Kick-off: three-place vacuum filtration manifold

Water laboratories filter samples through membranes all day, and one pump usually has to serve several funnels. They have asked us for a bench manifold that filters three samples side by side. We plan on 1,000 a year.

**Use**
- Each station can be shut, and its vacuum broken, while the other two stay under vacuum.
- Samples are up to 250 mL. The user must see the level and judge the volume poured.
- Membranes are standard 47 mm discs, 0.15 mm thick. At least 8.5 cm² of each must be open to the sample.
- Changing a membrane takes no tools but forceps, one hand and no more than 25 N.
- A valve turns with 0.5 N m or less and stays where it is left. It survives 2 N m from a careless hand at either end of its travel.

**Connections**
- Pumps pull down to 80 kPa below atmosphere, through hose of 8 mm bore. The hose must fit at either end of the manifold. Some laboratories will use their own R1/4 male fittings there.
- Many customers own glass funnels on No. 8 rubber stoppers (41 to 33 mm across over 25 mm). Our stations must take these too.

**Cleaning**
- Funnels come apart and are autoclaved at 121 °C for 20 minutes.
- The rest is flushed with water and wiped with 70% ethanol, but some users will autoclave it too. It should drain empty through the hose.

**Size**
- At most 450 mm long, 170 mm deep and 370 mm tall, without the hose.
- Under 3 kg empty, and carried in two hands with the funnels on.

We have the usual resources of a laboratory equipment maker: sheet metal, welding, machining, finishing and assembly in house or nearby, with outside moulders for plastics and rubber, foundries, extruders, printing bureaus and catalogue suppliers.

The designer's answer:

**What the vacuum and the hands do**

The brief asks for 80 kPa. I size for 91 kPa, so that a stronger pump does no harm. To filter 8.5 cm² I open 35 mm of the membrane, which gives 9.6 cm². The pressure on it is 0.091 MPa × 962 mm² = 87 N, and something under the membrane must carry that.

The hands load the rest: 2 N m on a valve stop, up to 25 N on a cup, and the manifold's own weight when it is carried.

**Three in a row**

A triangle of stations is shorter than a row. With 76 mm funnel flanges and 44 mm between them for fingers, though, it is 76 + 104 = 180 mm deep. That breaks the 170 mm limit and puts one valve behind the others. A row at 120 mm pitch on a 360 mm header fits, with every lever at the front.

The header is a 35 mm round of 6061 aluminium with an 8 mm bore, extruded and anodised. It weighs about 0.86 kg. The same bar in stainless would weigh 2.5 kg and take the manifold past 3 kg. The thick wall also leaves 10.5 mm of metal above the bore for the valve threads, which engage 8.5 mm.

The bore lies 1 mm above centre, so its floor is level with that of the hose barb's 6 mm bore and filtrate runs out. Both ends have Rp1/4 ports, so the barb and the blanking plug can change places.

Two 12 mm aluminium end plates, 150 x 86 mm, are both feet and handles. Each carries about 13 N through the 6 mm bar above its hand slot: 13 × 138 / 4 over 72 mm³ is about 6 MPa.

**Where the valve goes**

Valve seats cut straight into the header would make the manifold lower. But one scored seat would scrap the header, and the seats would be aluminium. I put a separate 316 valve between header and riser.

Its ends are R1/4 taper studs on PTFE tape. A straight thread with a shoulder stops wherever the shoulder meets. A taper wedges and seals while the valve is tightened on until it faces forward. The riser stands so close above the valve that it must come off before the valve can be opened for service.

**Shut, open and vented with one lever**

A bought two-way ball valve shuts a station but cannot vent it, so each station would need a second valve. I use a cross-drilled PTFE plug in a 1 in 4 conical seat, which lets the plug back out as it grows in an autoclave. Its 4 mm hole leaves both ports after 49 degrees of turn (2 × asin(2 / 4.85)). Further on, at about 65 degrees, a shallow pocket in the plug joins the riser to a 1 mm hole in the side of the body. A pause there breaks the vacuum. At 90 degrees the station is shut.

A wave spring pushes the plug in with 50 N. Over 34 mm² of projected seat that is about 1.5 MPa, well above the vacuum. Friction is 50 N / sin 7.1° × 0.1 × 4.85 mm = 0.2 N m, plus the O-ring. I expect about 0.3 N m, which also holds the setting. The plug can sink 0.8 mm as it wears before the spindle's lug or the lever touches anything.

PTFE must not take a hand's 2 N m, so a lug on the 316 spindle meets the ends of a notch in the body. The force there is 2,000 / 6.25 = 320 N on 2.1 mm², or 150 MPa. The spindle's flats see about 80 MPa.

**Holding the cup without twisting the membrane**

A screwed cup turns on the wet membrane and drags it. A clip round the flange needs a second hand. Two ferrite rings, 71 x 56 x 7 mm and 3 mm apart, pull the cup straight down with an estimated 16 N.

The magnet covers stay 0.6 mm apart, so all the pull passes through the membrane's rim. There it makes 16 N / 450 mm² = 36 kPa, against 1.2 kPa from a full cup of water. The magnets lie loose in closed grooves, because PPSU grows more than ferrite in the autoclave.

Cup and base are PPSU, which bears repeated steam; polycarbonate degrades in it. The cup's straight wall alone holds 305 mL, so I mark it to 300 mL in steps of 50. A slotted PP screen carries the membrane. It is conical, so that upside down it stands about 3 mm proud and the mistake shows.

**The stopper joint**

The customers' No. 8 stopper settles the top of the riser, and our own funnel uses the same stopper in silicone. The riser's socket tapers 1 in 5, slower than the stopper, and squeezes it by 1.2 mm at the mouth. I estimate 28 N to pull the stopper out and 40 N to pull the stem from its 7 mm bore, against 17 N to lift the cup.

**Making a thousand a year**

- The header is sawn from our own extrusion. Its ends are turned and its ports milled and tapped.
- End plates are milled from flat bar, with round slot corners for the cutter.
- Risers, valve bodies, spindles, plugs, nuts and lever inserts are turned. The valve's bore and seat are cut in one chucking, after the vent is drilled, so that no burr stands in the seat.
- Cups, bases, covers, screens and levers are injection moulded, with draft on the deep faces. The cup needs two side splits, and the lever is moulded over its insert.
- The stopper is compression moulded.

Magnets, wave springs, O-rings, set screws, barb, blanking plug, tape and membranes are bought.

**Order of assembly**

1. Slide the end plates on the header and tighten their cone-point screws, with the frame upside down on a flat table.
2. Put the O-ring on each spindle and press the plug on its tang, then fit both into the body and add spring and nut.
3. Tape the studs, screw the valves into the header until they face forward, then add the risers.
4. Fit levers, blanking plug and barb, and test for leaks.
5. Load the magnets with the right polarity and weld their covers on.
6. Add stoppers, bases, screens, membranes and cups.

**Check against the brief**

*Size:* met, 397 x 150 x 327 mm. *Mass:* met, about 2.6 kg from volumes and densities. *Carrying:* met for strength, 6 MPa in the handle against a yield of about 240 MPa. With the funnels on, the centre of mass lies slightly above the grips, so steadiness in the hands is to be tested. If the manifold tips, the hand slots must go higher.

*Separate shutting and venting:* met by geometry; the flow through the vent is to be tested.

*Sample volume and level:* met, 300 mL marked on a clear cup. *Filtering area:* met, 9.6 cm². *Membranes:* met, the 47 mm disc lies in a 47.6 mm seat, and the cup lifts off by hand, so forceps are the only tool.

*Vacuum:* to be tested. A screen rib taken alone, resting at its ends, sees about 20 MPa at 91 kPa. That is not far below the yield of PP, and it will sag. The sag of the whole screen, with creep, must be worked out before release, and the ribs made deeper if it is too much for the membrane. Leakage at the membrane's rim needs the same test.

*Cup force:* to be tested, estimated at 17 N. *One hand:* missed. The dry estimates would allow it, but in use the stopper gets wet and grips less, and the other hand must steady the base. The magnets must be made weaker before release, to a pull worked out from the measured grip of a wet stopper. That takes some of the 36 kPa off the membrane's rim, so the leakage test must be run with them. The model still has the stronger magnets, with the estimated pull of 16 N.

*Valve torque and holding:* to be tested, estimated at 0.27 to 0.32 N m. *2 N m at the stops:* met in the steel parts, with 150 MPa on the lug against a yield of about 205 MPa, and 80 MPa of shear in the flats against about 118 MPa. The lever's grip on its insert is to be tested. At the open stop the push also twists the valve in its taper thread with about 1.7 N m, in the loosening direction, which is to be tested too.

*Hose and R1/4 fittings at either end:* met, the barb has 9.5 mm crests for the 8 mm hose, and both ports are threaded 12 mm deep for a fitting's 9.7 mm of useful thread. *No. 8 stoppers:* met on size, as the socket's 36.6 mm mouth lies between their 33 and 41 mm; the grip of customers' own rubber is to be tested.

*Autoclave:* to be tested over many cycles, above all the PP screen and the welded covers. *Water and ethanol:* met by each material alone. Where the 316 studs wedge into the aluminium ports, wet threads may corrode; a long soak must show whether they need a sealing compound that keeps the water out. Bleach attacks the aluminium, so the instructions must forbid it.

*Draining empty:* missed by a little. The drilled end of each end port lies below the bore and keeps about 0.15 mL, which flushing only replaces. The ports need their depth for the laboratories' own fittings, and a barb for 8 mm hose has a narrower bore than the port. May this remainder stay?

*Volume:* the processes suit 1,000 a year; they are not costed.

design.py (build123d, millimetres) builds the pieces and their assembly, and ends with product, the parts list, where each made piece names the folder of its shop programs. Its other words: bodies: what moves as one, the first standing still; joins: how the copies of a body hold; joints: a tree, each at 0 in the pose drawn; holds_by: the pair that keeps a setting, or hand, or load; stops: copies that meet at the end of a range; order: each copy with the way it comes from, and how far; show: about six seconds of the product at work; set: formed after fitting; prop: only held or worked on; in_place: wound, tied or threaded where it sits; carries: the load of its use; yearly: how many are made in a year; spec: the ratings, loads, sizes and flows of such a product.

FILE: design.py
"""Three-place vacuum filtration manifold with 300 mL magnetic funnels."""
import math

from build123d import *


# End plates
PLATE_W, PLATE_H, PLATE_T, PLATE_R, PLATE_EDGE = 150, 86, 12, 9, 0.6
FOOT_W, FOOT_H, FOOT_R, ARCH_R = 24, 5, 1, 3.5
SLOT_W, SLOT_H, SLOT_Z, SLOT_R = 138, 29, 65.5, 8
SEAT_EDGE = 0.3
LOCK_D, LOCK_L, LOCK_TIP = 5, 8, 1.25  # cone-point set screw from below, at 1.5 N m
LOCK_DRAW = 0.15  # its cone seat in the header lies so far inboard: the screw squares the plate and draws it to the shoulder

# Header
LENGTH, PITCH, AXIS_Z = 360, 120, 27.5
STATIONS = (-PITCH, 0, PITCH)
HEADER_D, SPIGOT_D, SPIGOT_PLAY = 35, 33, 0.08
HEADER_BORE, BARB_BORE = 8, 6
BORE_RISE = (HEADER_BORE - BARB_BORE) / 2  # the extruded bore lies high, so that its floor runs level into the barb's and drains
SEAT_D, SEAT_Z = 16, 15.5  # spot face for each valve port
EDGE = 0.5

# Taper studs R1/4 in ports Rp1/4 (ISO 7-1), on PTFE tape. They wedge in the thread, with no shoulder, from one turn past hand-tight:
# a valve is tightened on, by less than a further turn, until it faces forward.
PIPE_D, PIPE_PITCH, PIPE_TAPER, GAUGE_L = 13.16, 1.337, 1 / 16, 6
STUD_L, USEFUL_L, ENGAGED, LEAD = 11, 9.7, 8.5, 0.8
PIPE_DRILL, PORT_LEAD, TAP_L, DRILL_L = 11.8, 0.5, 12, 14.5
STAND_OFF = STUD_L - ENGAGED
TAPE_T, TAPE_L = 0.2, 2  # the tape is drawn only where it fills a port's countersink and stands out of it, not in the thread
HEX_RUN, HEX_DROP = 2, 1  # the cone that takes the corners off a hexagon

# Blanking plug and hose barb
PLUG_AF, PLUG_HEAD = 12, 4.5
BARB_AF, BARB_HEAD = 14, 6
BARB_D, CREST_D, TOOTH_L, CREST_L, TEETH, BARB_L = 8, 9.5, 5.5, 0.5, 3, 21  # for hose of 8 bore

# Valve; depths count from the flow axis toward the lever
VALVE_Z, BLOCK_W, BLOCK_H, CORNER_DROP = 58, 16, 19, 1.9
FOOT_L = VALVE_Z - BLOCK_H / 2 - AXIS_Z - SEAT_Z + ENGAGED  # the lower stud
BONNET_D, BONNET_PITCH, BONNET_END, RELIEF_D, RELIEF_L = 15, 1, 14, 13.6, 1.5  # M15 x 1
FLOW_D, SINK_D, CHAMBER_D, CHAMBER_BACK = 4, 9, 11, 5.7  # each stud's tip is countersunk, to drain
CONE_D, CONE_TAPER, CONE_BACK = 9.7, 0.25, 4.5  # seat and plug, taper 1 in 4: the plug backs out as it grows in the autoclave
HEAD_D, HEAD_TO, TANG_D, TANG_W, TANG_L = 10.8, 6.8, 10.4, 3, 3  # the spindle's tang drives a slot in the head of the solid PTFE plug
SLOT_GAP, SLOT_DEPTH = TANG_W - 0.04, TANG_L + 0.2
JOURNAL_D, JOURNAL_TO = 10.92, 13.6
RING_D, CORD, GROOVE_D, GROOVE_FROM, GROOVE_W = 8, 1.5, 8.6, 7.6, 2  # the spindle's O-ring
LUG_W, LUG_REACH, LUG_FROM, LUG_HUB, LUG_FLOOR, LUG_R = 3, 6.85, 11.1, 9.5, 10.9, 2.1  # quarter-turn stop
WEAR = 0.8  # room for the plug to sink into its seat, under the lug and behind the lever
ENTRY_D, ENTRY_FROM, ENTRY_LEAD = 11.6, LUG_FROM - WEAR, 0.8  # lets the O-ring pass the notch
SHAFT_D, SHAFT_END, FLAT_X, PILOT_D, PILOT_L = 6, 26, 2.25, 6.8, 1.2
SPRING_OD, SPRING_ID, SPRING_FREE, SPRING_H, SPRING_N = 10, 7, 4.6, 2.6, 50  # 2 mm of preload: 30 N are left at full WEAR
NUT_AF, NUT_FROM, HEX_FROM, HEX_TO, NUT_END, NUT_ROUND = 18, BLOCK_W / 2, 9.5, 14, 17.3, 17.5
NUT_HOLE, NUT_RELIEF, NUT_FLOOR = 6.2, 15.2, JOURNAL_TO + SPRING_H  # the nut seats on the block at 4 N m, with the riser off
TURN, POSE = 90, 22
# From 54 to 77 degrees, with the header already shut off, a pocket in the plug joins the riser to a hole in the block's right side
# and breaks the vacuum under the membrane. At both stops this vent is shut
VENT_AT, VENT_D, VENT_Z = 65, 1, 2.6
POCKET_ANGLE, POCKET_D, POCKET_W, POCKET_DEPTH = 103, 12, 2.5, 0.8
POCKET_OFF = (CONE_D + POCKET_D) / 2 - POCKET_DEPTH

# Lever; heights count from the hub's back face
HUB_FROM, HUB_D, HUB_H, LEVER_H = NUT_END + WEAR, 15, 5, 15.5
TAIL_L, TAIL_W, TAIL_BACK, TAIL_FRONT = 35, 10.5, 7, 13.5
WAIST_W, SHOULDER_L, SHOULDER_W, NOSE_L, NOSE_W = 16, 14, 8, 18.5, 3.5
LEVER_WALL, LEVER_R = 2, 1.5
INSERT_D, INSERT_L, INSERT_PLAY = 10.5, 12.5, 0.05  # knurled steel insert, broached through and moulded in: it takes the shaft's flats and the set screw
GRUB_D, GRUB_L, GRUB_AT, GRUB_HOLE = 3, 5, 2.8, 3.4
DRAFT = 1

# Riser; its socket takes a No. 8 stopper
RISER_H, RISER_D, SOCKET_D, SOCKET_H, FLARE_H, RISER_EDGE, FLARE_R = 65, 26, 43, 20, 10, 1, 3
SOCKET_L, THROAT_D, THROAT_FROM, THROAT_L = 19, 14.5, 29, 42
STOPPER_TOP, STOPPER_FOOT, STOPPER_H, STOPPER_OUT = 41, 33, 25, 10
STOPPER_BORE, STOPPER_LEAD = 7, 0.8  # grips the stem harder than the cup's magnets pull
STOPPER_TAPER = (STOPPER_TOP - STOPPER_FOOT) / STOPPER_H
SOCKET_TAPER, STOPPER_SQUEEZE = 0.2, 1.2  # a slower taper than the stopper's, so that it holds harder than the cup's magnets
MOUTH_D = STOPPER_TOP - STOPPER_TAPER * STOPPER_OUT - STOPPER_SQUEEZE

# Funnel; heights count from the faces at which base and cup meet
FUNNEL_Z, FLANGE_D, BASE_H, FLANGE_H, FLANGE_R, WALL = 198, 76, 10.5, 11, 0.8, 2
CUP_H, RIM_D, BOWL_D, BOWL_H, CUP_NECK_D = 128, 70, 64.5, 31, 55.5
MARK_ML, MARKS, MARK_W, MARK_DEPTH, MARK_ARC = 50, 6, 0.6, 0.3, 22
STEM_D, STEM_FROM, TIP_D, STEM_L = 10.5, 15, 7, 93
STEM_WALL, TIP_CUT = 1.4, 35
MAGNET_OD, MAGNET_ID, MAGNET_H, MAGNET_PLAY = 71, 56, 7, 0.3  # loose in its groove, for the autoclave
COVER_OD, COVER_ID, COVER_T, GAP = 74, 53, 1.2, 0.6  # the covers never meet: the membrane takes all the pull
COVER_PLAY, RIDGE_W, RIDGE_H, RIDGE_IN = 0.1, 0.6, 0.4, 0.55  # before the ultrasonic weld: two ridges melt and fill the play
BOSS_D, BOSS_H, BOSS_PLAY, LIP_H, LIP_LEAD, CUP_LEAD = 50, 4, 0.25, 2.4, 0.5, 0.6
FILTER_D, FILTER_T, FILTER_SEAT, OPEN_D = 47, 0.15, 47.6, 35  # filter 47
FORCEPS_W, FORCEPS_IN, FORCEPS_DEPTH = 6, 1.5, 0.8
SCREEN_D, SCREEN_FOOT = 39.5, 37.5  # a cone in a cone: upside down it stands 3 proud and holds the cup off
SCREEN_H, SCREEN_PLAY, SCREEN_SUNK, BAR_H = 4.5, 0.25, 0.2, 1.5
SLIT_W, SLIT_PITCH, SLITS, CHANNEL_W, CHANNEL_PITCH, CHANNELS = 1, 2.2, 15, 2.4, 4.6, 7
LAND_D, LIP_ROOF, LIP_EAVE, INNER_R = 46.6, 5, 3.5, 0.5  # the cup's sealing face and the groove for the lip
LEDGE_Z, CLAMP_Z = BOSS_H - SCREEN_SUNK - SCREEN_H, BOSS_H + FILTER_T - GAP
CUP_LIP = (OPEN_D / 2, CLAMP_Z + 0.6)

UP = (Align.CENTER, Align.CENTER, Align.MIN)
DOWN = (Align.CENTER, Align.CENTER, Align.MAX)


def lean(height):
    """What the draft takes over a height."""
    return height * math.tan(math.radians(DRAFT))


def point(d):
    """Length of a 118 degree drill point."""
    return d / 2 / math.tan(math.radians(59))


def cone(*depths):
    """Points, as (radius, depth), on the valve's taper."""
    return [((CONE_D + CONE_TAPER * depth) / 2, depth) for depth in depths]


def cone_depth(d):
    """Where the valve's taper has that diameter."""
    return (d - CONE_D) / CONE_TAPER


def section(points, plane=Plane.XZ):
    """Half section, as (radius, height), of a body about the plane's upright axis."""
    with BuildSketch(plane) as half:
        Polygon(*points, align=None)
    return half.sketch


def pipe_r(length):
    """Radius of a taper stud, so far from its tip."""
    return (PIPE_D + PIPE_TAPER * (length - GAUGE_L)) / 2


def stud(root, way, length=STUD_L):
    """Outline of an R1/4 stud, from its root to its tip."""
    return [(pipe_r(length), root), (pipe_r(LEAD), root + way * (length - LEAD)), (pipe_r(LEAD) - LEAD, root + way * length)]


def hex_cone(r, face, way):
    return [(r, face), (r + HEX_RUN, face + way * HEX_DROP)]


def corners(sketch, *spots):
    return [sketch.vertices().sort_by_distance(spot)[0] for spot in spots]


def port_mouth():
    """Outline of a port's countersink, down to the tap drill."""
    mouth, core = PIPE_D / 2 + PORT_LEAD, PIPE_DRILL / 2
    return [(mouth, 0), (core, core - mouth)]


def port(tip=0):
    """The room of an Rp1/4 port, mouth at the origin, going down; tip is the length of the drill's point."""
    r, core = PIPE_D / 2, PIPE_DRILL / 2
    with BuildPart() as room:
        revolve(section([(0, 0), port_mouth()[0], (r, -PORT_LEAD), (r, -TAP_L), (core, -TAP_L), (core, -DRILL_L), (0, -DRILL_L - tip)]), Axis.Z)
    return room.part


def plate_face():
    with BuildSketch() as face:
        Rectangle(PLATE_W, PLATE_H, align=(Align.CENTER, Align.MIN))
        Rectangle(PLATE_W - 2 * FOOT_W, 2 * FOOT_H, mode=Mode.SUBTRACT)
        for height, radius in ((PLATE_H, PLATE_R), (0, FOOT_R), (FOOT_H, ARCH_R)):
            fillet(face.vertices().filter_by_position(Axis.Y, height - 0.1, height + 0.1), radius)
        with Locations((0, SLOT_Z)):
            RectangleRounded(SLOT_W, SLOT_H, SLOT_R, mode=Mode.SUBTRACT)
        with Locations((0, AXIS_Z)):
            Circle(SPIGOT_D / 2, mode=Mode.SUBTRACT)
    return face.sketch


def make_end_plate():
    with BuildPart() as plate:
        extrude(plate_face(), PLATE_T)
        rims = plate.faces().filter_by(Plane.XY).edges()
        chamfer(rims.filter_by(lambda edge: not edge.is_closed), PLATE_EDGE)
        chamfer(plate.edges().filter_by(GeomType.CIRCLE).filter_by(lambda edge: edge.is_closed), SEAT_EDGE)
        with BuildSketch(Plane.XZ):
            with Locations((0, PLATE_T / 2)):
                Circle(LOCK_D / 2)
        extrude(amount=-AXIS_Z, mode=Mode.SUBTRACT)
    return plate.part


LOCK_SEAT_X = (LENGTH - PLATE_T) / 2 - LOCK_DRAW
LOCK_SEAT_Z = FOOT_H + LOCK_L + LOCK_TIP / 2 + LOCK_DRAW - AXIS_Z  # apex of the 90 degree seat


def make_header():
    end, r, spigot = LENGTH / 2, HEADER_D / 2, (SPIGOT_D - SPIGOT_PLAY) / 2
    half = [(end - PLATE_T, r), (end - PLATE_T, spigot), (end - EDGE, spigot), (end, spigot - EDGE), (end, 0)]
    with BuildPart() as header:
        revolve(section([(-x, y) for x, y in half[::-1]] + half, Plane.XY), Axis.X)
        with Locations((0, 0, BORE_RISE)):
            Cylinder(HEADER_BORE / 2, LENGTH, rotation=(0, 90, 0), mode=Mode.SUBTRACT)
        with Locations(*[(x, 0, SEAT_Z) for x in STATIONS]):
            Cylinder(SEAT_D / 2, r, align=UP, mode=Mode.SUBTRACT)
            add(port(point(PIPE_DRILL)), mode=Mode.SUBTRACT)
        for side in (-1, 1):
            with Locations(Pos(side * end, 0, 0) * Rot(0, side * 90, 0)):
                add(port(), mode=Mode.SUBTRACT)
            with Locations((side * LOCK_SEAT_X, 0, LOCK_SEAT_Z)):
                Cone(LOCK_D, 0, LOCK_D, align=DOWN, mode=Mode.SUBTRACT)
    return header.part


def make_blanking_plug():
    flat = PLUG_AF / 2
    with BuildPart() as plug:
        revolve(section([(0, PLUG_HEAD), *hex_cone(flat, PLUG_HEAD, -1), (flat + HEX_RUN, 0), (0, 0)]), Axis.Z)
        with BuildSketch():
            RegularPolygon(flat, 6, major_radius=False)
        extrude(amount=PLUG_HEAD, mode=Mode.INTERSECT)
        revolve(section([(0, 0), *stud(0, -1), (0, -STUD_L)]), Axis.Z)
    return plug.part


def barb_teeth():
    """Outline of the hose tail, from its tip to the hexagon."""
    r, crest, tip = BARB_D / 2, CREST_D / 2, BARB_HEAD + BARB_L
    tooth = [(crest, TOOTH_L - (crest - r) - CREST_L), (crest, TOOTH_L - (crest - r)), (r, TOOTH_L)]
    return [(r - EDGE, tip), *[(x, tip - k * TOOTH_L - z) for k in range(TEETH) for x, z in tooth], (r, BARB_HEAD)]


def make_hose_barb():
    flat, bore = BARB_AF / 2, BARB_BORE / 2
    with BuildPart() as barb:
        revolve(section([(bore, BARB_HEAD + BARB_L), *barb_teeth(), *hex_cone(flat - EDGE, BARB_HEAD, -1),
                         *hex_cone(flat, 0, 1)[::-1], *stud(0, -1), (bore, -STUD_L)]), Axis.Z)
        with BuildSketch():
            RegularPolygon(flat, 6, major_radius=False)
        extrude(amount=BARB_HEAD + BARB_L, both=True, mode=Mode.INTERSECT)
    return barb.part


def make_thread_tape():
    """Its origin lies in the mouth of the port."""
    mouth, top = port_mouth()[0], pipe_r(ENGAGED + TAPE_L)
    foot = (pipe_r(ENGAGED), pipe_r(ENGAGED) - mouth[0])
    with BuildPart() as tape:
        revolve(section([foot, mouth, (top + TAPE_T, PORT_LEAD), (top + TAPE_T, TAPE_L), (top, TAPE_L)]), Axis.Z)
    return tape.part


def valve_end(length, way):
    """Outline of one end of the valve body, from the block's corner to the stud's tip."""
    top = BLOCK_H / 2
    return [(BLOCK_W / math.sqrt(2) + 0.1, way * (top - CORNER_DROP)), (BLOCK_W / 2 - EDGE, way * top), *stud(way * top, way, length)]


def countersink(length, way):
    tip = BLOCK_H / 2 + length
    return [(SINK_D / 2, way * tip), (FLOW_D / 2, way * (tip - (SINK_D - FLOW_D) / 2))]


def chamber():
    """Outline, as (radius, depth), of the valve's chamber from its mouth to its floor."""
    return [(ENTRY_D / 2, BONNET_END), (ENTRY_D / 2, ENTRY_FROM), (CHAMBER_D / 2, ENTRY_FROM - ENTRY_LEAD),
            *cone(cone_depth(CHAMBER_D), -CHAMBER_BACK)]


def notch():
    """Outline of the stop notch as seen from the lever: the lug's quarter turn from upright to the left."""
    half, far = LUG_W / 2, BONNET_D
    return [(half, far), (-far, far), (-far, -half), (half, -half)]


def make_valve_body():
    face, r = BLOCK_W / 2, BONNET_D / 2
    upper, lower = ([*valve_end(length, way), *countersink(length, way)] for length, way in ((STUD_L, 1), (FOOT_L, -1)))
    with BuildPart() as body:
        revolve(section(upper[::-1] + lower), Axis.Z)
        Box(BLOCK_W, BLOCK_W, BLOCK_H + 2 * FOOT_L, mode=Mode.INTERSECT)
        bonnet = [(0, face), (RELIEF_D / 2, face), (RELIEF_D / 2, face + RELIEF_L), (r, face + RELIEF_L),
                  (r, BONNET_END - LEAD), (r - LEAD, BONNET_END), (0, BONNET_END)]
        revolve(section([(x, -depth) for x, depth in bonnet], Plane.XY), Axis.Y)
        revolve(section([(x, -depth) for x, depth in [(0, BONNET_END), *chamber(), (0, -CHAMBER_BACK)]], Plane.XY), Axis.Y, mode=Mode.SUBTRACT)
        extrude(section(notch(), Plane.XZ.offset(LUG_FROM - WEAR)), BONNET_END, dir=(0, -1, 0), mode=Mode.SUBTRACT)
        with Locations(Pos(face, 0, VENT_Z) * Rot(0, 90, 0)):
            Hole(VENT_D / 2, face - FLOW_D / 2 - 1)
    return body.part


def plug_outside():
    """Outline of the plug, from its head to its narrow end."""
    return [(HEAD_D / 2, HEAD_TO), *cone(cone_depth(HEAD_D), -CONE_BACK)]


def make_valve_plug():
    with BuildPart() as plug:
        revolve(section([(0, HEAD_TO), *plug_outside(), (0, -CONE_BACK)]), Axis.Z)
        Cylinder(FLOW_D / 2, 2 * HEAD_D, rotation=(90, 0, 0), mode=Mode.SUBTRACT)
        with Locations((0, 0, HEAD_TO)):
            Box(SLOT_GAP, 2 * HEAD_D, SLOT_DEPTH, align=DOWN, mode=Mode.SUBTRACT)
        with PolarLocations(POCKET_OFF, 1, 90 - POCKET_ANGLE):
            Cylinder(POCKET_D / 2, POCKET_W, mode=Mode.SUBTRACT)
    return plug.part


def spindle_tip():
    """Outline from the tang's tip to the journal."""
    r, tip = TANG_D / 2, HEAD_TO - TANG_L
    return [(r - EDGE, tip), (r, tip + EDGE), (r, HEAD_TO - EDGE), (JOURNAL_D / 2, HEAD_TO)]


def spindle_shaft():
    """Outline from the spring's seat to the end of the shaft."""
    pilot, shaft, step = PILOT_D / 2, SHAFT_D / 2, JOURNAL_TO + PILOT_L
    return [(pilot, JOURNAL_TO), (pilot, step), (shaft, step), (shaft, SHAFT_END - EDGE), (shaft - EDGE, SHAFT_END)]


def make_spindle():
    r, groove = JOURNAL_D / 2, GROOVE_D / 2
    with BuildPart() as spindle:
        revolve(section([(0, HEAD_TO - TANG_L), *spindle_tip(), (r, GROOVE_FROM), (groove, GROOVE_FROM), (groove, GROOVE_FROM + GROOVE_W),
                         (r, GROOVE_FROM + GROOVE_W), (r, LUG_FROM), (LUG_REACH, LUG_FROM), (LUG_REACH, JOURNAL_TO),
                         *spindle_shaft(), (0, SHAFT_END)]), Axis.Z)
        with BuildSketch(Plane.XY.offset(LUG_FLOOR)) as round_lug:
            Circle(BONNET_D)
            Circle(LUG_HUB / 2, mode=Mode.SUBTRACT)
            Rectangle(LUG_W, LUG_REACH + EDGE, align=(Align.CENTER, Align.MIN), mode=Mode.SUBTRACT)
            fillet(corners(round_lug, (-LUG_W / 2, LUG_HUB / 2), (LUG_W / 2, LUG_HUB / 2)), LUG_R)
        extrude(amount=JOURNAL_TO - LUG_FLOOR, mode=Mode.SUBTRACT)
        for depth, width, length in ((HUB_FROM, 2 * FLAT_X, SHAFT_END - HUB_FROM), (HEAD_TO, TANG_W, -TANG_L)):
            with BuildSketch(Plane.XY.offset(depth)):
                Circle(JOURNAL_D)
                Rectangle(width, 2 * JOURNAL_D, mode=Mode.SUBTRACT)
            extrude(amount=length, mode=Mode.SUBTRACT)
    return spindle.part


def make_bonnet_nut():
    flat, rim, r, relief = NUT_AF / 2, NUT_ROUND / 2, BONNET_D / 2, NUT_RELIEF / 2
    with BuildPart() as nut:
        revolve(section([(r, NUT_FROM), (rim, NUT_FROM), *hex_cone(rim, HEX_FROM, 1), *hex_cone(rim, HEX_TO, -1)[::-1],
                         (rim, NUT_END - EDGE), (rim - EDGE, NUT_END), (NUT_HOLE / 2, NUT_END), (NUT_HOLE / 2, NUT_FLOOR),
                         (relief, NUT_FLOOR), (relief, NUT_FLOOR - RELIEF_L), (r, NUT_FLOOR - RELIEF_L)]), Axis.Z)
        with BuildSketch():
            RegularPolygon(flat, 6, major_radius=False)
        extrude(amount=NUT_END, mode=Mode.INTERSECT)
    return nut.part


def lever_back():
    """Side outline, as (length, height), of the blade's back face."""
    return [(-NOSE_L - 1, HUB_H), (HUB_D / 2 + 1, HUB_H), (TAIL_L + 1, TAIL_BACK)]


def lever_plan():
    half = [(NOSE_W / 2, -NOSE_L), (SHOULDER_W / 2, -SHOULDER_L), (WAIST_W / 2, 0), (TAIL_W / 2, TAIL_L)]
    return section(half + [(-x, y) for x, y in half[::-1]], Plane.XY)


def lever_room():
    # Cored pockets behind tail and nose
    with BuildPart() as room:
        with BuildSketch(Plane.XY.offset(HUB_H)):
            add(lever_plan())
            offset(amount=-LEVER_WALL, kind=Kind.INTERSECTION)
        extrude(amount=TAIL_FRONT - LEVER_WALL - HUB_H, taper=DRAFT)
        with Locations((0, 0, HUB_H)):
            Cone(HUB_D / 2, HUB_D / 2 + lean(LEVER_H), LEVER_H, align=UP, mode=Mode.SUBTRACT)
    return room.part


def make_lever():
    with BuildPart() as lever:
        with BuildSketch(Plane.XY.offset(HUB_H)):
            add(lever_plan())
        extrude(amount=LEVER_H, taper=DRAFT)
        side = [*lever_back(), (TAIL_L + 1, TAIL_FRONT), (0, LEVER_H), (-NOSE_L - 1, LEVER_H)]
        extrude(section(side, Plane.YZ), WAIST_W, both=True, mode=Mode.INTERSECT)
        fillet(lever.edges().filter_by(lambda edge: max(v.Z for v in edge.vertices()) > TAIL_FRONT - 1), LEVER_R)
        with Locations((0, 0, HUB_H)):
            Cone(HUB_D / 2 - lean(HUB_H), HUB_D / 2, HUB_H, align=DOWN)
        add(lever_room(), mode=Mode.SUBTRACT)
        Cylinder(INSERT_D / 2, INSERT_L, align=UP, mode=Mode.SUBTRACT)
        with Locations(Pos(0, 0, GRUB_AT) * Rot(0, 90, 0)):
            Cylinder(GRUB_HOLE / 2, HUB_D, align=UP, mode=Mode.SUBTRACT)
    return lever.part


def make_lever_insert():
    with BuildPart() as insert:
        Cylinder(INSERT_D / 2, INSERT_L, align=UP)
        Box(2 * FLAT_X + INSERT_PLAY, SHAFT_D + INSERT_PLAY, INSERT_L, align=UP, mode=Mode.SUBTRACT)
        with Locations(Pos(0, 0, GRUB_AT) * Rot(0, 90, 0)):
            Cylinder(GRUB_D / 2, INSERT_D, align=UP, mode=Mode.SUBTRACT)
    return insert.part


def riser_outside():
    """Outline from the foot to the rim."""
    r, socket, flare = RISER_D / 2, SOCKET_D / 2, RISER_H - SOCKET_H
    return [(r - EDGE, 0), (r, EDGE), (r, flare - FLARE_H), (socket, flare), (socket, RISER_H - RISER_EDGE), (socket - RISER_EDGE, RISER_H)]


def riser_socket():
    """Outline from the socket's mouth to the throat."""
    return [(MOUTH_D / 2, RISER_H), ((MOUTH_D - SOCKET_TAPER * SOCKET_L) / 2, RISER_H - SOCKET_L), (THROAT_D / 2, RISER_H - THROAT_FROM)]


def make_riser():
    core, floor = PIPE_DRILL / 2, RISER_H - THROAT_L
    with BuildPart() as riser:
        with BuildSketch(Plane.XZ) as half:
            Polygon((core, 0), *riser_outside(), *riser_socket(), (THROAT_D / 2, floor), (core, floor - point(THROAT_D - PIPE_DRILL)), align=None)
            fillet(corners(half, *riser_outside()[2:4]), FLARE_R)
        revolve(axis=Axis.Z)
        add(port(), rotation=(180, 0, 0), mode=Mode.SUBTRACT)
    return riser.part


def make_stopper():
    with BuildPart() as stopper:
        Cone(STOPPER_FOOT / 2, STOPPER_TOP / 2, STOPPER_H, align=DOWN)
        CounterSinkHole(STOPPER_BORE / 2, STOPPER_BORE / 2 + STOPPER_LEAD, counter_sink_angle=60)
    return stopper.part


def magnet_groove(way):
    """Outline of the groove for a magnet and the step for its cover, from outside in."""
    out, inn, deep = MAGNET_OD / 2 + MAGNET_PLAY, MAGNET_ID / 2 - MAGNET_PLAY, MAGNET_H + MAGNET_PLAY
    step_out, step_in = COVER_OD / 2, COVER_ID / 2
    steps = [(step_out, 0), (step_out, COVER_T), (out + lean(deep), COVER_T), (out, COVER_T + deep),
             (inn, COVER_T + deep), (inn - lean(deep), COVER_T), (step_in, COVER_T), (step_in, 0)]
    return [(r, way * z) for r, z in steps]


def make_funnel_base():
    r, boss, seat, ledge = FLANGE_D / 2, BOSS_D / 2, SCREEN_FOOT / 2 + SCREEN_PLAY, LEDGE_Z
    mouth, lip, top = SCREEN_D / 2 + SCREEN_PLAY, FILTER_SEAT / 2, BOSS_H + LIP_H
    skirt, ceiling = MAGNET_ID / 2 - MAGNET_PLAY - WALL, BOSS_H - WALL
    throat, under = (OPEN_D / 2, ledge), (OPEN_D / 2 + 0.5, ledge - WALL)
    bore, stem = (STEM_D / 2 - STEM_WALL, -STEM_FROM), (STEM_D / 2, -STEM_FROM)
    with BuildPart() as base:
        with BuildSketch(Plane.XZ) as half:
            with BuildLine():
                Polyline(under, (seat + WALL - EDGE, ledge - WALL), (mouth + WALL - EDGE, ceiling), (boss - WALL, ceiling),
                         (boss - WALL + lean(BOSS_H), -WALL), (skirt - lean(BASE_H), -WALL), (skirt, -BASE_H), (r - lean(BASE_H), -BASE_H), (r, 0),
                         *magnet_groove(-1), (boss, 0), (boss - lean(BOSS_H), top), (lip + LIP_LEAD, top), (lip, top - LIP_H / 2),
                         (lip, BOSS_H), (mouth, BOSS_H), (seat, ledge), throat)
                Polyline(bore, (TIP_D / 2 - STEM_WALL, -STEM_L), (TIP_D / 2, -STEM_L), stem)
                flare = (STEM_D - TIP_D, 2 * (STEM_L - STEM_FROM))
                TangentArc(bore, throat, tangent=flare)
                TangentArc(stem, under, tangent=flare)
            make_face()
            fillet(corners(half, (r, -BASE_H), (skirt, -BASE_H), (skirt, -WALL), under), FLANGE_R)
            fillet(corners(half, (mouth + WALL - EDGE, ceiling), (boss - WALL, ceiling), *magnet_groove(-1)[3:5]), INNER_R)
        revolve(axis=Axis.Z)
        with Locations((0, -FILTER_D / 2 + FORCEPS_IN, BOSS_H - FORCEPS_DEPTH)):
            Box(FORCEPS_W, BOSS_H, BOSS_H, align=(Align.CENTER, Align.MAX, Align.MIN), mode=Mode.SUBTRACT)
        split(bisect_by=Plane(Pos(TIP_D / 2, 0, -STEM_L) * Rot(0, TIP_CUT, 0)))
    return base.part


def cup_wall(bottom, inset):
    """The bowl's arc and the straight wall above it."""
    knee, rim = (BOWL_D / 2 - inset, BOWL_H), (RIM_D / 2 - inset, CUP_H)
    with BuildLine() as wall:
        TangentArc(knee, bottom, tangent=Vector(knee) - Vector(rim))
        Line(knee, rim)
    return wall.line


def mark_heights():
    """The level of each 50 mL, summed over the inside of the cup."""
    inside, steps = Wire(cup_wall(CUP_LIP, WALL).edges()), 1200
    spots = sorted((p.Y, p.X) for p in inside.positions([k / steps for k in range(steps + 1)]))
    heights, ml = [], 0
    for (z0, r0), (z1, r1) in zip(spots, spots[1:]):
        ml += math.pi * r0 * r1 * (z1 - z0) / 1000
        if ml >= MARK_ML * (len(heights) + 1):
            heights.append(round(z1, 1))
    return heights[:MARKS]


def make_cup():
    r, recess, land, neck = FLANGE_D / 2, BOSS_D / 2 + BOSS_PLAY, LAND_D / 2, (CUP_NECK_D / 2, FLANGE_H)
    outside, inside, roof, eave = cup_wall(neck, 0), cup_wall(CUP_LIP, WALL), CLAMP_Z + LIP_ROOF, CLAMP_Z + LIP_EAVE
    with BuildPart() as cup:
        with BuildSketch(Plane.XZ) as half:
            with BuildLine():
                Polyline(neck, (r, FLANGE_H - lean(r - neck[0])), (r, 0), *magnet_groove(1), (recess + lean(roof) + CUP_LEAD, 0),
                         (recess + lean(roof), 2 * CUP_LEAD), (recess, roof), (land + lean(eave), eave), (land, CLAMP_Z), (OPEN_D / 2, CLAMP_Z), CUP_LIP)
                add([outside, inside])
                Line((RIM_D / 2, CUP_H), (RIM_D / 2 - WALL, CUP_H))
            make_face()
            fillet(corners(half, (r, FLANGE_H), neck), FLANGE_R)
            fillet(corners(half, (recess, roof), (land, eave), *magnet_groove(1)[3:5]), INNER_R)
            fillet(half.vertices().group_by(Axis.Y)[-1], EDGE)
        revolve(axis=Axis.Z)
        with BuildSketch(Plane.XZ.rotated((0, 0, 180 - MARK_ARC / 2))):
            with Locations(*[(BOWL_D / 2 + (RIM_D - BOWL_D) / 2 * (z - BOWL_H) / (CUP_H - BOWL_H) - MARK_DEPTH, z) for z in mark_heights()]):
                Rectangle(WALL, MARK_W, align=(Align.MIN, Align.CENTER))
        revolve(axis=Axis.Z, revolution_arc=MARK_ARC, mode=Mode.SUBTRACT)
    return cup.part


def screen_openings():
    """Fine slits from above, and the wide channels that cross them from below; both narrow toward the level at which they meet."""
    rooms, level = [], SCREEN_H - BAR_H
    for height, w, pitch, count, turn in ((BAR_H, SLIT_W, SLIT_PITCH, SLITS, (0, 0, 0)), (level, CHANNEL_W, CHANNEL_PITCH, CHANNELS, (180, 0, 90))):
        with BuildPart() as room:
            with BuildSketch(Plane.XZ):
                with GridLocations(pitch, 0, count, 1):
                    Trapezoid(w, height, 90 + DRAFT, align=(Align.CENTER, Align.MIN))
            extrude(amount=OPEN_D, both=True)
            Cone(OPEN_D / 2 - lean(height), OPEN_D / 2, height, align=UP, mode=Mode.INTERSECT)
        rooms.append(Pos(0, 0, level) * Rot(*turn) * room.part)
    return rooms


def make_screen():
    with BuildPart() as screen:
        Cone(SCREEN_FOOT / 2, SCREEN_D / 2, SCREEN_H, align=UP)
        add(screen_openings(), mode=Mode.SUBTRACT)
    return screen.part


def ring(outer, inner, height):
    with BuildPart() as flat:
        Cylinder(outer / 2, height, align=UP)
        Hole(inner / 2)
    return flat.part


def cover_moulding():
    """The cover before it is welded, with an energy director over each ledge."""
    out, inn = COVER_OD / 2, COVER_ID / 2
    with BuildPart() as cover:
        add(ring(COVER_OD - 2 * COVER_PLAY, COVER_ID + 2 * COVER_PLAY, COVER_T))
        for r in (out - RIDGE_IN, inn + RIDGE_IN):
            revolve(section([(r - RIDGE_W / 2, 0), (r, -RIDGE_H), (r + RIDGE_W / 2, 0)]), Axis.Z)
    return cover.part


def make_magnet_cover():
    """As welded: it fills its step."""
    return ring(COVER_OD, COVER_ID, COVER_T)


def rod(d, length):
    with BuildPart() as plain:
        Cylinder(d / 2, length, align=UP)
    return plain.part


def make_o_ring():
    with BuildPart() as o_ring:
        Torus((RING_D + CORD) / 2, CORD / 2)
    return o_ring.part


def make_set_screw(d, length, tip):
    with BuildPart() as screw:
        Cylinder(d / 2, length, align=DOWN)
        chamfer(screw.edges().sort_by(Axis.Z)[0], (d - tip) / 2)
        with BuildSketch():
            RegularPolygon(d / 4, 6, major_radius=False)
        extrude(amount=-0.6 * d, mode=Mode.SUBTRACT)
    return screw.part


RISER_Z = VALVE_Z + BLOCK_H / 2 + STAND_OFF
STOPPER_Z = RISER_Z + RISER_H + STOPPER_OUT
CUP_Z = FUNNEL_Z + GAP

if __name__ == "__main__":
    plate, body, plug, spindle, nut = make_end_plate(), make_valve_body(), make_valve_plug(), make_spindle(), make_bonnet_nut()
    lever, insert, riser, stopper = make_lever(), make_lever_insert(), make_riser(), make_stopper()
    base, cup, screen, cover = make_funnel_base(), make_cup(), make_screen(), make_magnet_cover()
    o_ring, tape, membrane, magnet = make_o_ring(), make_thread_tape(), rod(FILTER_D, FILTER_T), ring(MAGNET_OD, MAGNET_ID, MAGNET_H)
    spring = ring(SPRING_OD, SPRING_ID, SPRING_H)
    lock, grub = make_set_screw(LOCK_D, LOCK_L, LOCK_TIP), make_set_screw(GRUB_D, GRUB_L, GRUB_D - 1)
    ends = [Pos(side * LENGTH / 2, 0, AXIS_Z) * Rot(0, side * 90, 0) for side in (-1, 1)]
    middles = [side * (LENGTH - PLATE_T) / 2 for side in (-1, 1)]
    valves = [Pos(x, 0, VALVE_Z) * Rot(90, 0, 0) for x in STATIONS]
    turned = [valve * Rot(0, 0, POSE) for valve in valves]
    assembly = Compound(children=[
        Pos(0, 0, AXIS_Z) * make_header(),  # Header-1
        *[Plane.YZ.offset(x - PLATE_T / 2).location * plate for x in middles],  # End plate
        *[Pos(x, 0, FOOT_H) * Rot(180, 0, 0) * lock for x in middles],  # Plate screw
        ends[0] * Pos(0, 0, STAND_OFF) * Rot(0, 0, 20) * make_blanking_plug(),  # Blanking plug-1
        ends[1] * Pos(0, 0, STAND_OFF) * make_hose_barb(),  # Hose barb-1
        *[Pos(x, 0, AXIS_Z + SEAT_Z) * tape for x in STATIONS],  # Thread tape
        *[Pos(x, 0, RISER_Z) * Rot(180, 0, 0) * tape for x in STATIONS],  # Thread tape
        *[end * tape for end in ends],  # Thread tape
        *[Pos(x, 0, VALVE_Z) * body for x in STATIONS],  # Valve body
        *[at * plug for at in turned],  # Valve plug
        *[at * spindle for at in turned],  # Spindle
        *[at * Pos(0, 0, GROOVE_FROM + GROOVE_W / 2) * o_ring for at in turned],  # Spindle O-ring
        *[valve * Pos(0, 0, JOURNAL_TO) * spring for valve in valves],  # Wave spring
        *[valve * nut for valve in valves],  # Bonnet nut
        *[at * Pos(0, 0, HUB_FROM) * lever for at in turned],  # Lever
        *[at * Pos(0, 0, HUB_FROM) * insert for at in turned],  # Lever insert
        *[at * Pos(FLAT_X + GRUB_L, 0, HUB_FROM + GRUB_AT) * Rot(0, 90, 0) * grub for at in turned],  # Lever screw
        *[Pos(x, 0, RISER_Z) * riser for x in STATIONS],  # Riser
        *[Pos(x, 0, STOPPER_Z) * stopper for x in STATIONS],  # Stopper
        *[Pos(x, 0, FUNNEL_Z) * base for x in STATIONS],  # Funnel base
        *[Pos(x, 0, FUNNEL_Z - COVER_T - MAGNET_H) * magnet for x in STATIONS],  # Base magnet
        *[Pos(x, 0, FUNNEL_Z - COVER_T) * cover for x in STATIONS],  # Base cover
        *[Pos(x, 0, FUNNEL_Z + LEDGE_Z) * screen for x in STATIONS],  # Screen
        *[Pos(x, 0, FUNNEL_Z + BOSS_H) * membrane for x in STATIONS],  # Membrane
        *[Pos(x, 0, CUP_Z) * cup for x in STATIONS],  # Cup
        *[Pos(x, 0, CUP_Z + COVER_T) * magnet for x in STATIONS],  # Cup magnet
        *[Pos(x, 0, CUP_Z + COVER_T) * Rot(180, 0, 0) * cover for x in STATIONS],  # Cup cover
    ])

ALU = {"material": "aluminium 6061-T6", "finish": "anodised aluminium"}
STEEL = {"material": "stainless steel 316", "finish": "stainless steel"}
AMBER = {"material": "PPSU", "finish": "clear #a86c14 plastic"}
CREAM = {"material": "PPSU", "finish": "#d9cbbb plastic"}
MAGNET = {"bought": f"ferrite ring magnet {MAGNET_OD} x {MAGNET_ID} x {MAGNET_H}, ground all over, magnetised along, Y30", "material": "hard ferrite",
          "finish": "blackened grey ferrite", "grams": 51}
PLACES = list(enumerate(STATIONS, 1))
OPEN, VENT, SHUT = POSE, POSE - VENT_AT, POSE - TURN
Z = [0, 0, 1]


def each(*names):
    return [f"{name}-{k}" for name in names for k, _ in PLACES]


def thread(male, start, end, d=PIPE_D, pitch=PIPE_PITCH):
    return {"male": male, "d": d, "pitch": pitch, "from": start, "to": end}


def stud_thread(tip, way):
    return thread(True, [0, 0, tip - way * USEFUL_L], [0, 0, tip])


def lift(name, k, x, on, z, travel, **more):
    return {"name": f"{name} {k}", "type": "slide", "on": on, "moves": f"{name} {k}", "at": [x, 0, z], "axis": Z,
            "range": [0, travel], "loose": True, **more}


def put(copies, way, travel, **more):
    return {"put": copies, "from": way, "travel": travel, **more}


def wind(*numbers):
    return {"put": [f"Thread tape-{n}" for n in numbers], "in_place": "wound"}


def act(name, joint, start, end, grip, at, hold, by, curve):
    return {"act": name, "joint": joint, "from": start, "to": end, "grip": grip, "at": at, "hold": hold, "by": by, "curve": curve, "source": "worked"}


VACUUM = 0.91
PULL = [[0, 17.4], [1, 13.7], [2, 11.1], [5, 6.6], [10, 3.6], [20, 2.1], [60, 1.5]]  # N to lift the cup: magnets and weight
VALVE_DRAG = ["Wave spring-2", ["Valve plug-2", "Valve body-2"], ["Spindle O-ring-2", "Valve body-2"]]
BREAKAWAY, RUNNING = 320, 270  # N mm
BARB_END = LENGTH / 2 + STAND_OFF + BARB_HEAD + BARB_L
CUP_GRIP = [BOWL_D / 2, 0, CUP_Z + BOWL_H]
FORCEPS_AT = [0, 0.5 - FILTER_D / 2, FUNNEL_Z + BOSS_H + FILTER_T]  # the membrane is handled with forceps, at the gap in the lip
SCREEN_GRIP = [SLIT_PITCH / 2, 0, FUNNEL_Z + BOSS_H - SCREEN_SUNK]  # the forceps pinch a bar, through the slits beside it
LEVER_GRIP = [0, -HUB_FROM - LEVER_H + 4, VALVE_Z]

product = {
    "name": "Three-place vacuum filtration manifold with magnetic funnels",
    "yearly": 1000,
    "pieces": {
        "Header": {"folder": "header", **ALU, "threads": [
            *[thread(False, [x, 0, SEAT_Z], [x, 0, SEAT_Z - TAP_L]) for x in STATIONS],
            *[thread(False, [s * LENGTH / 2, 0, 0], [s * (LENGTH / 2 - TAP_L), 0, 0]) for s in (-1, 1)]]},
        "End plate": {"folder": "end_plate", **ALU},
        "Riser": {"folder": "riser", **ALU, "threads": [thread(False, [0, 0, 0], [0, 0, TAP_L])]},
        "Blanking plug": {"bought": "hexagon-head pipe plug R1/4, stainless 316", **STEEL, "grams": 17, "threads": [stud_thread(-STUD_L, -1)]},
        "Hose barb": {"bought": "hose barb fitting R1/4, hose 8 mm, straight, stainless 316", **STEEL, "grams": 20,
                      "threads": [stud_thread(-STUD_L, -1)]},
        "Thread tape": {"bought": "PTFE thread seal tape", "material": "PTFE", "finish": "white plastic", "grams": 0.1},
        "Valve body": {"folder": "valve_body", **STEEL, "threads": [
            stud_thread(BLOCK_H / 2 + STUD_L, 1), stud_thread(-BLOCK_H / 2 - FOOT_L, -1),
            thread(True, [0, -BLOCK_W / 2 - RELIEF_L, 0], [0, -BONNET_END, 0], BONNET_D, BONNET_PITCH)]},
        "Valve plug": {"folder": "valve_plug", "material": "PTFE", "finish": "white plastic"},
        "Spindle": {"folder": "spindle", **STEEL},
        "Bonnet nut": {"folder": "bonnet_nut", **STEEL, "threads": [
            thread(False, [0, 0, NUT_FROM], [0, 0, NUT_FLOOR - RELIEF_L], BONNET_D, BONNET_PITCH)]},
        "Lever": {"folder": "lever", "material": "PP-GF30", "finish": "black plastic"},
        "Lever insert": {"folder": "lever_insert", **STEEL},
        "Stopper": {"folder": "stopper", "material": "silicone", "finish": "black rubber"},
        "Funnel base": {"folder": "funnel_base", **CREAM},
        "Base cover": {"folder": "magnet_cover", **CREAM, "set": True},
        "Screen": {"folder": "screen", "material": "PP medical", "finish": "white plastic"},
        "Cup": {"folder": "cup", **AMBER},
        "Cup cover": {"folder": "magnet_cover", **AMBER, "set": True},
        "Base magnet": MAGNET,
        "Cup magnet": MAGNET,
        "Membrane": {"bought": f"membrane filter disc {FILTER_D} mm, 0.45 um", "material": "cellulose ester", "finish": "white paper",
                     "grams": 0.1, "prop": True},
        "Spindle O-ring": {"bought": f"ORING {RING_D}x{CORD}", "material": "rubber FKM"},
        "Wave spring": {"bought": f"multi-turn wave spring {SPRING_OD} x {SPRING_ID}, flat ends, free length {SPRING_FREE}, {SPRING_N} N at {SPRING_H}",
                        "material": "stainless spring steel 301", "finish": "stainless steel", "grams": 0.35},
        "Plate screw": {"bought": f"cone-point set screw ISO 4027 M{LOCK_D}x{LOCK_L}", **STEEL, "grams": 0.7,
                        "threads": [thread(True, [0, 0, 0], [0, 0, (LOCK_D - LOCK_TIP) / 2 - LOCK_L], LOCK_D, 0.8)]},
        "Lever screw": {"bought": f"ISO4026 M{GRUB_D}x{GRUB_L}", **STEEL},
    },
    "bodies": {"frame": ["Header-1"], **{f"{body} {k}": [f"{name}-{k}" for name in names] for k, _ in PLACES for body, names in {
        "valve": ["Spindle", "Valve plug", "Spindle O-ring", "Lever", "Lever insert", "Lever screw"], "stopper": ["Stopper"],
        "base": ["Funnel base", "Base magnet", "Base cover"], "screen": ["Screen"], "membrane": ["Membrane"],
        "cup": ["Cup", "Cup magnet", "Cup cover"]}.items()}},
    "joins": [[f"{a}-{k}", f"{b}-{k}", how] for k, _ in PLACES for a, b, how in (
        ("Valve plug", "Spindle", "press"), ("Lever", "Lever insert", "overmould"), ("Base cover", "Funnel base", "weld"), ("Cup cover", "Cup", "weld"))],
    "joints": [joint for k, x in PLACES for joint in (
        {"name": f"valve {k}", "type": "hinge", "on": "frame", "moves": f"valve {k}", "at": [x, 0, VALVE_Z], "axis": [0, 1, 0],
         "range": [SHUT, OPEN], "holds_by": [f"Valve plug-{k}", f"Valve body-{k}"]},
        lift("stopper", k, x, "frame", STOPPER_Z, 40, holds_by=[f"Stopper-{k}", f"Riser-{k}"]),
        lift("base", k, x, f"stopper {k}", STOPPER_Z, 45, holds_by=[f"Stopper-{k}", f"Funnel base-{k}"]),
        lift("cup", k, x, f"base {k}", CUP_Z, 60, holds_by=[f"Cup magnet-{k}", f"Base magnet-{k}"]),
        lift("membrane", k, x, f"base {k}", FUNNEL_Z + BOSS_H, 25, after={f"cup {k}": 60}),
        lift("screen", k, x, f"base {k}", FUNNEL_Z + BOSS_H, 12, after={f"cup {k}": 60, f"membrane {k}": 25}))],
    "stops": [{"joint": f"valve {k}", "at": at, "between": [f"Spindle-{k}", f"Valve body-{k}"]} for k, _ in PLACES for at in (SHUT, OPEN)],
    "order": [
        {"put": ["Header-1"]},
        put(["End plate-1"], [-1, 0, 0], 20), put(["End plate-2"], [1, 0, 0], 20),
        put(["Plate screw-1", "Plate screw-2"], [0, 0, -1], 15),
        *[step for k, _ in PLACES for step in (
            {"group": f"core {k}", "steps": [
                {"put": [f"Spindle-{k}"]}, {"put": [f"Spindle O-ring-{k}"], "in_place": "opened"},  # a whole ring, stretched over the journal
                put([f"Valve plug-{k}"], [0, 1, 0], 15)]},
            {"group": f"valve {k}", "steps": [
                {"put": [f"Valve body-{k}"]}, put([f"@core {k}"], [0, -1, 0], 25), put([f"Wave spring-{k}"], [0, -1, 0], 20),
                put([f"Bonnet nut-{k}"], [0, -1, 0], 25), wind(k, k + len(PLACES))]},
            put([f"@valve {k}"], Z, 20))],
        put(each("Riser"), Z, 20),
        *[step for k, _ in PLACES for step in (
            {"group": f"lever {k}", "steps": [{"put": [f"Lever insert-{k}"]}, put([f"Lever-{k}"], [0, -1, 0], 20)]},
            put([f"@lever {k}"], [0, -1, 0], 20))],
        put(each("Lever screw"), [math.cos(math.radians(POSE)), 0, math.sin(math.radians(POSE))], 12),
        *[step for name, k, side in (("Blanking plug", 7, -1), ("Hose barb", 8, 1)) for step in (
            {"group": name, "steps": [{"put": [f"{name}-1"]}, wind(k)]}, put([f"@{name}"], [side, 0, 0], 20))],
        put(each("Stopper"), Z, 25),
        *[step for k, _ in PLACES for step in (
            {"group": f"base {k}", "steps": [{"put": [f"Funnel base-{k}"]}, put([f"Base magnet-{k}"], Z, 15), put([f"Base cover-{k}"], Z, 25)]},
            put([f"@base {k}"], Z, 45), put([f"Screen-{k}"], Z, 85), put([f"Membrane-{k}"], Z, 100),
            {"group": f"cup {k}", "steps": [{"put": [f"Cup-{k}"]}, put([f"Cup magnet-{k}"], [0, 0, -1], 15), put([f"Cup cover-{k}"], [0, 0, -1], 25)]},
            put([f"@cup {k}"], Z, 150))],
    ],
    "show": [
        *[{"move": {f"valve {k}": at for k, _ in PLACES}, "seconds": 0.7} for at in (VENT, SHUT)],
        {"move": {"cup 2": 60}, "seconds": 0.8}, {"move": {"membrane 2": 25}, "seconds": 0.6},
        {"move": {"membrane 2": 0}, "seconds": 0.6}, {"move": {"cup 2": 0}, "seconds": 0.8},
        *[{"move": {f"valve {k}": OPEN}, "seconds": 0.8} for k, _ in PLACES],
    ],
    "carries": [{"on": ["Screen-2"], "newtons": 87}],
    "spec": {
        "size": [LENGTH / 2 + STAND_OFF + PLUG_HEAD + BARB_END, PLATE_W, CUP_Z + CUP_H],
        "mates": [["Funnel base-1", "filter 47"], ["Membrane-1", "filter disc 47"], ["Header-1", "G1/4"]],
        "wetted": [f"{name}-1" for name in ("Cup", "Screen", "Funnel base", "Stopper", "Riser", "Valve body", "Valve plug", "Spindle",
                                            "Spindle O-ring", "Thread tape", "Header", "Blanking plug", "Hose barb")],
        "meets": ["water", "ethanol", "autoclave"], "range_c": [4, 121], "bar": VACUUM,
        # Every "bar" is a vacuum, which presses inward and draws the liquid
        "loads": [{"in": "Header-1", "bar": VACUUM}, {"joint": "valve 2", "newton_metres": 2}],
        "flows": [{"of": "water", "bar": VACUUM, "in": [x, 0, FUNNEL_Z - 2], "out": [BARB_END - 1, 0, AXIS_Z],
                   "open": {f"valve {k}": OPEN}, "shut": {f"valve {k}": SHUT}, "bore": FLOW_D} for k, x in PLACES] + [
            {"of": "air", "bar": VACUUM, "in": [BLOCK_W / 2 - 1, 0, VALVE_Z + VENT_Z], "out": [0, 0, FUNNEL_Z - 2],
             "open": {"valve 2": VENT}, "shut": {"valve 2": SHUT}}],
        "acts": [
            {"act": "lift", "mate": "bench", "grip": "End plate-1", "at": [(PLATE_T - LENGTH) / 2, 0, PLATE_H - 3], "hold": "End plate-2",
             "by": ["weight"], "curve": [[0, 0], [1, 26], [100, 26]], "source": "worked"},
            {"act": "hose on barb", "mate": "hose 8", "grip": "Hose barb-1", "at": [BARB_END, 0, AXIS_Z],
             "hold": "End plate-2", "by": ["Hose barb-1", "stretch of the hose"], "curve": [[0, 0], [4, 18], [10, 27], [15, 35], [20, 38]], "source": "worked"},
            act("seat stopper", "stopper 2", 40, 0, "Stopper-2", [STOPPER_TOP / 2 - 1, 0, STOPPER_Z - 3], "Riser-2",
                [["Stopper-2", "Riser-2"]], [[40, 0], [3.8, 0], [1.9, 10], [0, 40]]),
            act("push stem into stopper", "base 2", 45, 0, "Funnel base-2", [STEM_D / 2 - 0.5, 0, (FUNNEL_Z + STOPPER_Z) / 2], "Riser-2",
                [["Funnel base-2", "Stopper-2"]], [[45, 0], [40, 0], [30, 3], [20, 13], [10, 28], [0, 44]]),
            act("insert screen", "screen 2", 12, 0, "Screen-2", SCREEN_GRIP, "Funnel base-2",
                [], [[12, -0.03], [0, -0.03]]),
            act("lay membrane", "membrane 2", 25, 0, "Membrane-2", FORCEPS_AT, "Funnel base-2", [], [[25, 0], [0, 0]]),
            act("fit cup", "cup 2", 60, 0, "Cup-2", CUP_GRIP, "Funnel base-2", ["Cup magnet-2", "Base magnet-2"],
                [[z, -n] for z, n in PULL[::-1]]),
            act("open valve", "valve 2", SHUT, OPEN, "Lever-2", LEVER_GRIP, "Header-1", VALVE_DRAG,
                [[SHUT, 0], [SHUT + 2, BREAKAWAY], [SHUT + 8, RUNNING], [OPEN, RUNNING]]),
            act("shut valve, pausing at the vent", "valve 2", OPEN, SHUT, "Lever-2", LEVER_GRIP, "Header-1", VALVE_DRAG,
                [[OPEN, 0], [OPEN - 2, BREAKAWAY], [OPEN - 8, RUNNING], [SHUT, RUNNING]]),
            act("lift cup", "cup 2", 0, 60, "Cup-2", CUP_GRIP, "Funnel base-2", ["Cup magnet-2", "Base magnet-2"], PULL),
            act("thin pick", "membrane 2", 0, 25, "Membrane-2", FORCEPS_AT, "Funnel base-2", ["suction"], [[0, 0.05], [3, 0.02], [25, 0]]),
            act("pull stopper", "stopper 2", 0, 40, "Stopper-2", [STOPPER_TOP / 2 - 1, 0, STOPPER_Z - 3], "Riser-2",
                [["Stopper-2", "Riser-2"]], [[0, 28], [1.9, 9], [3.8, 2.5], [40, 2.5]]),
        ],
    },
}
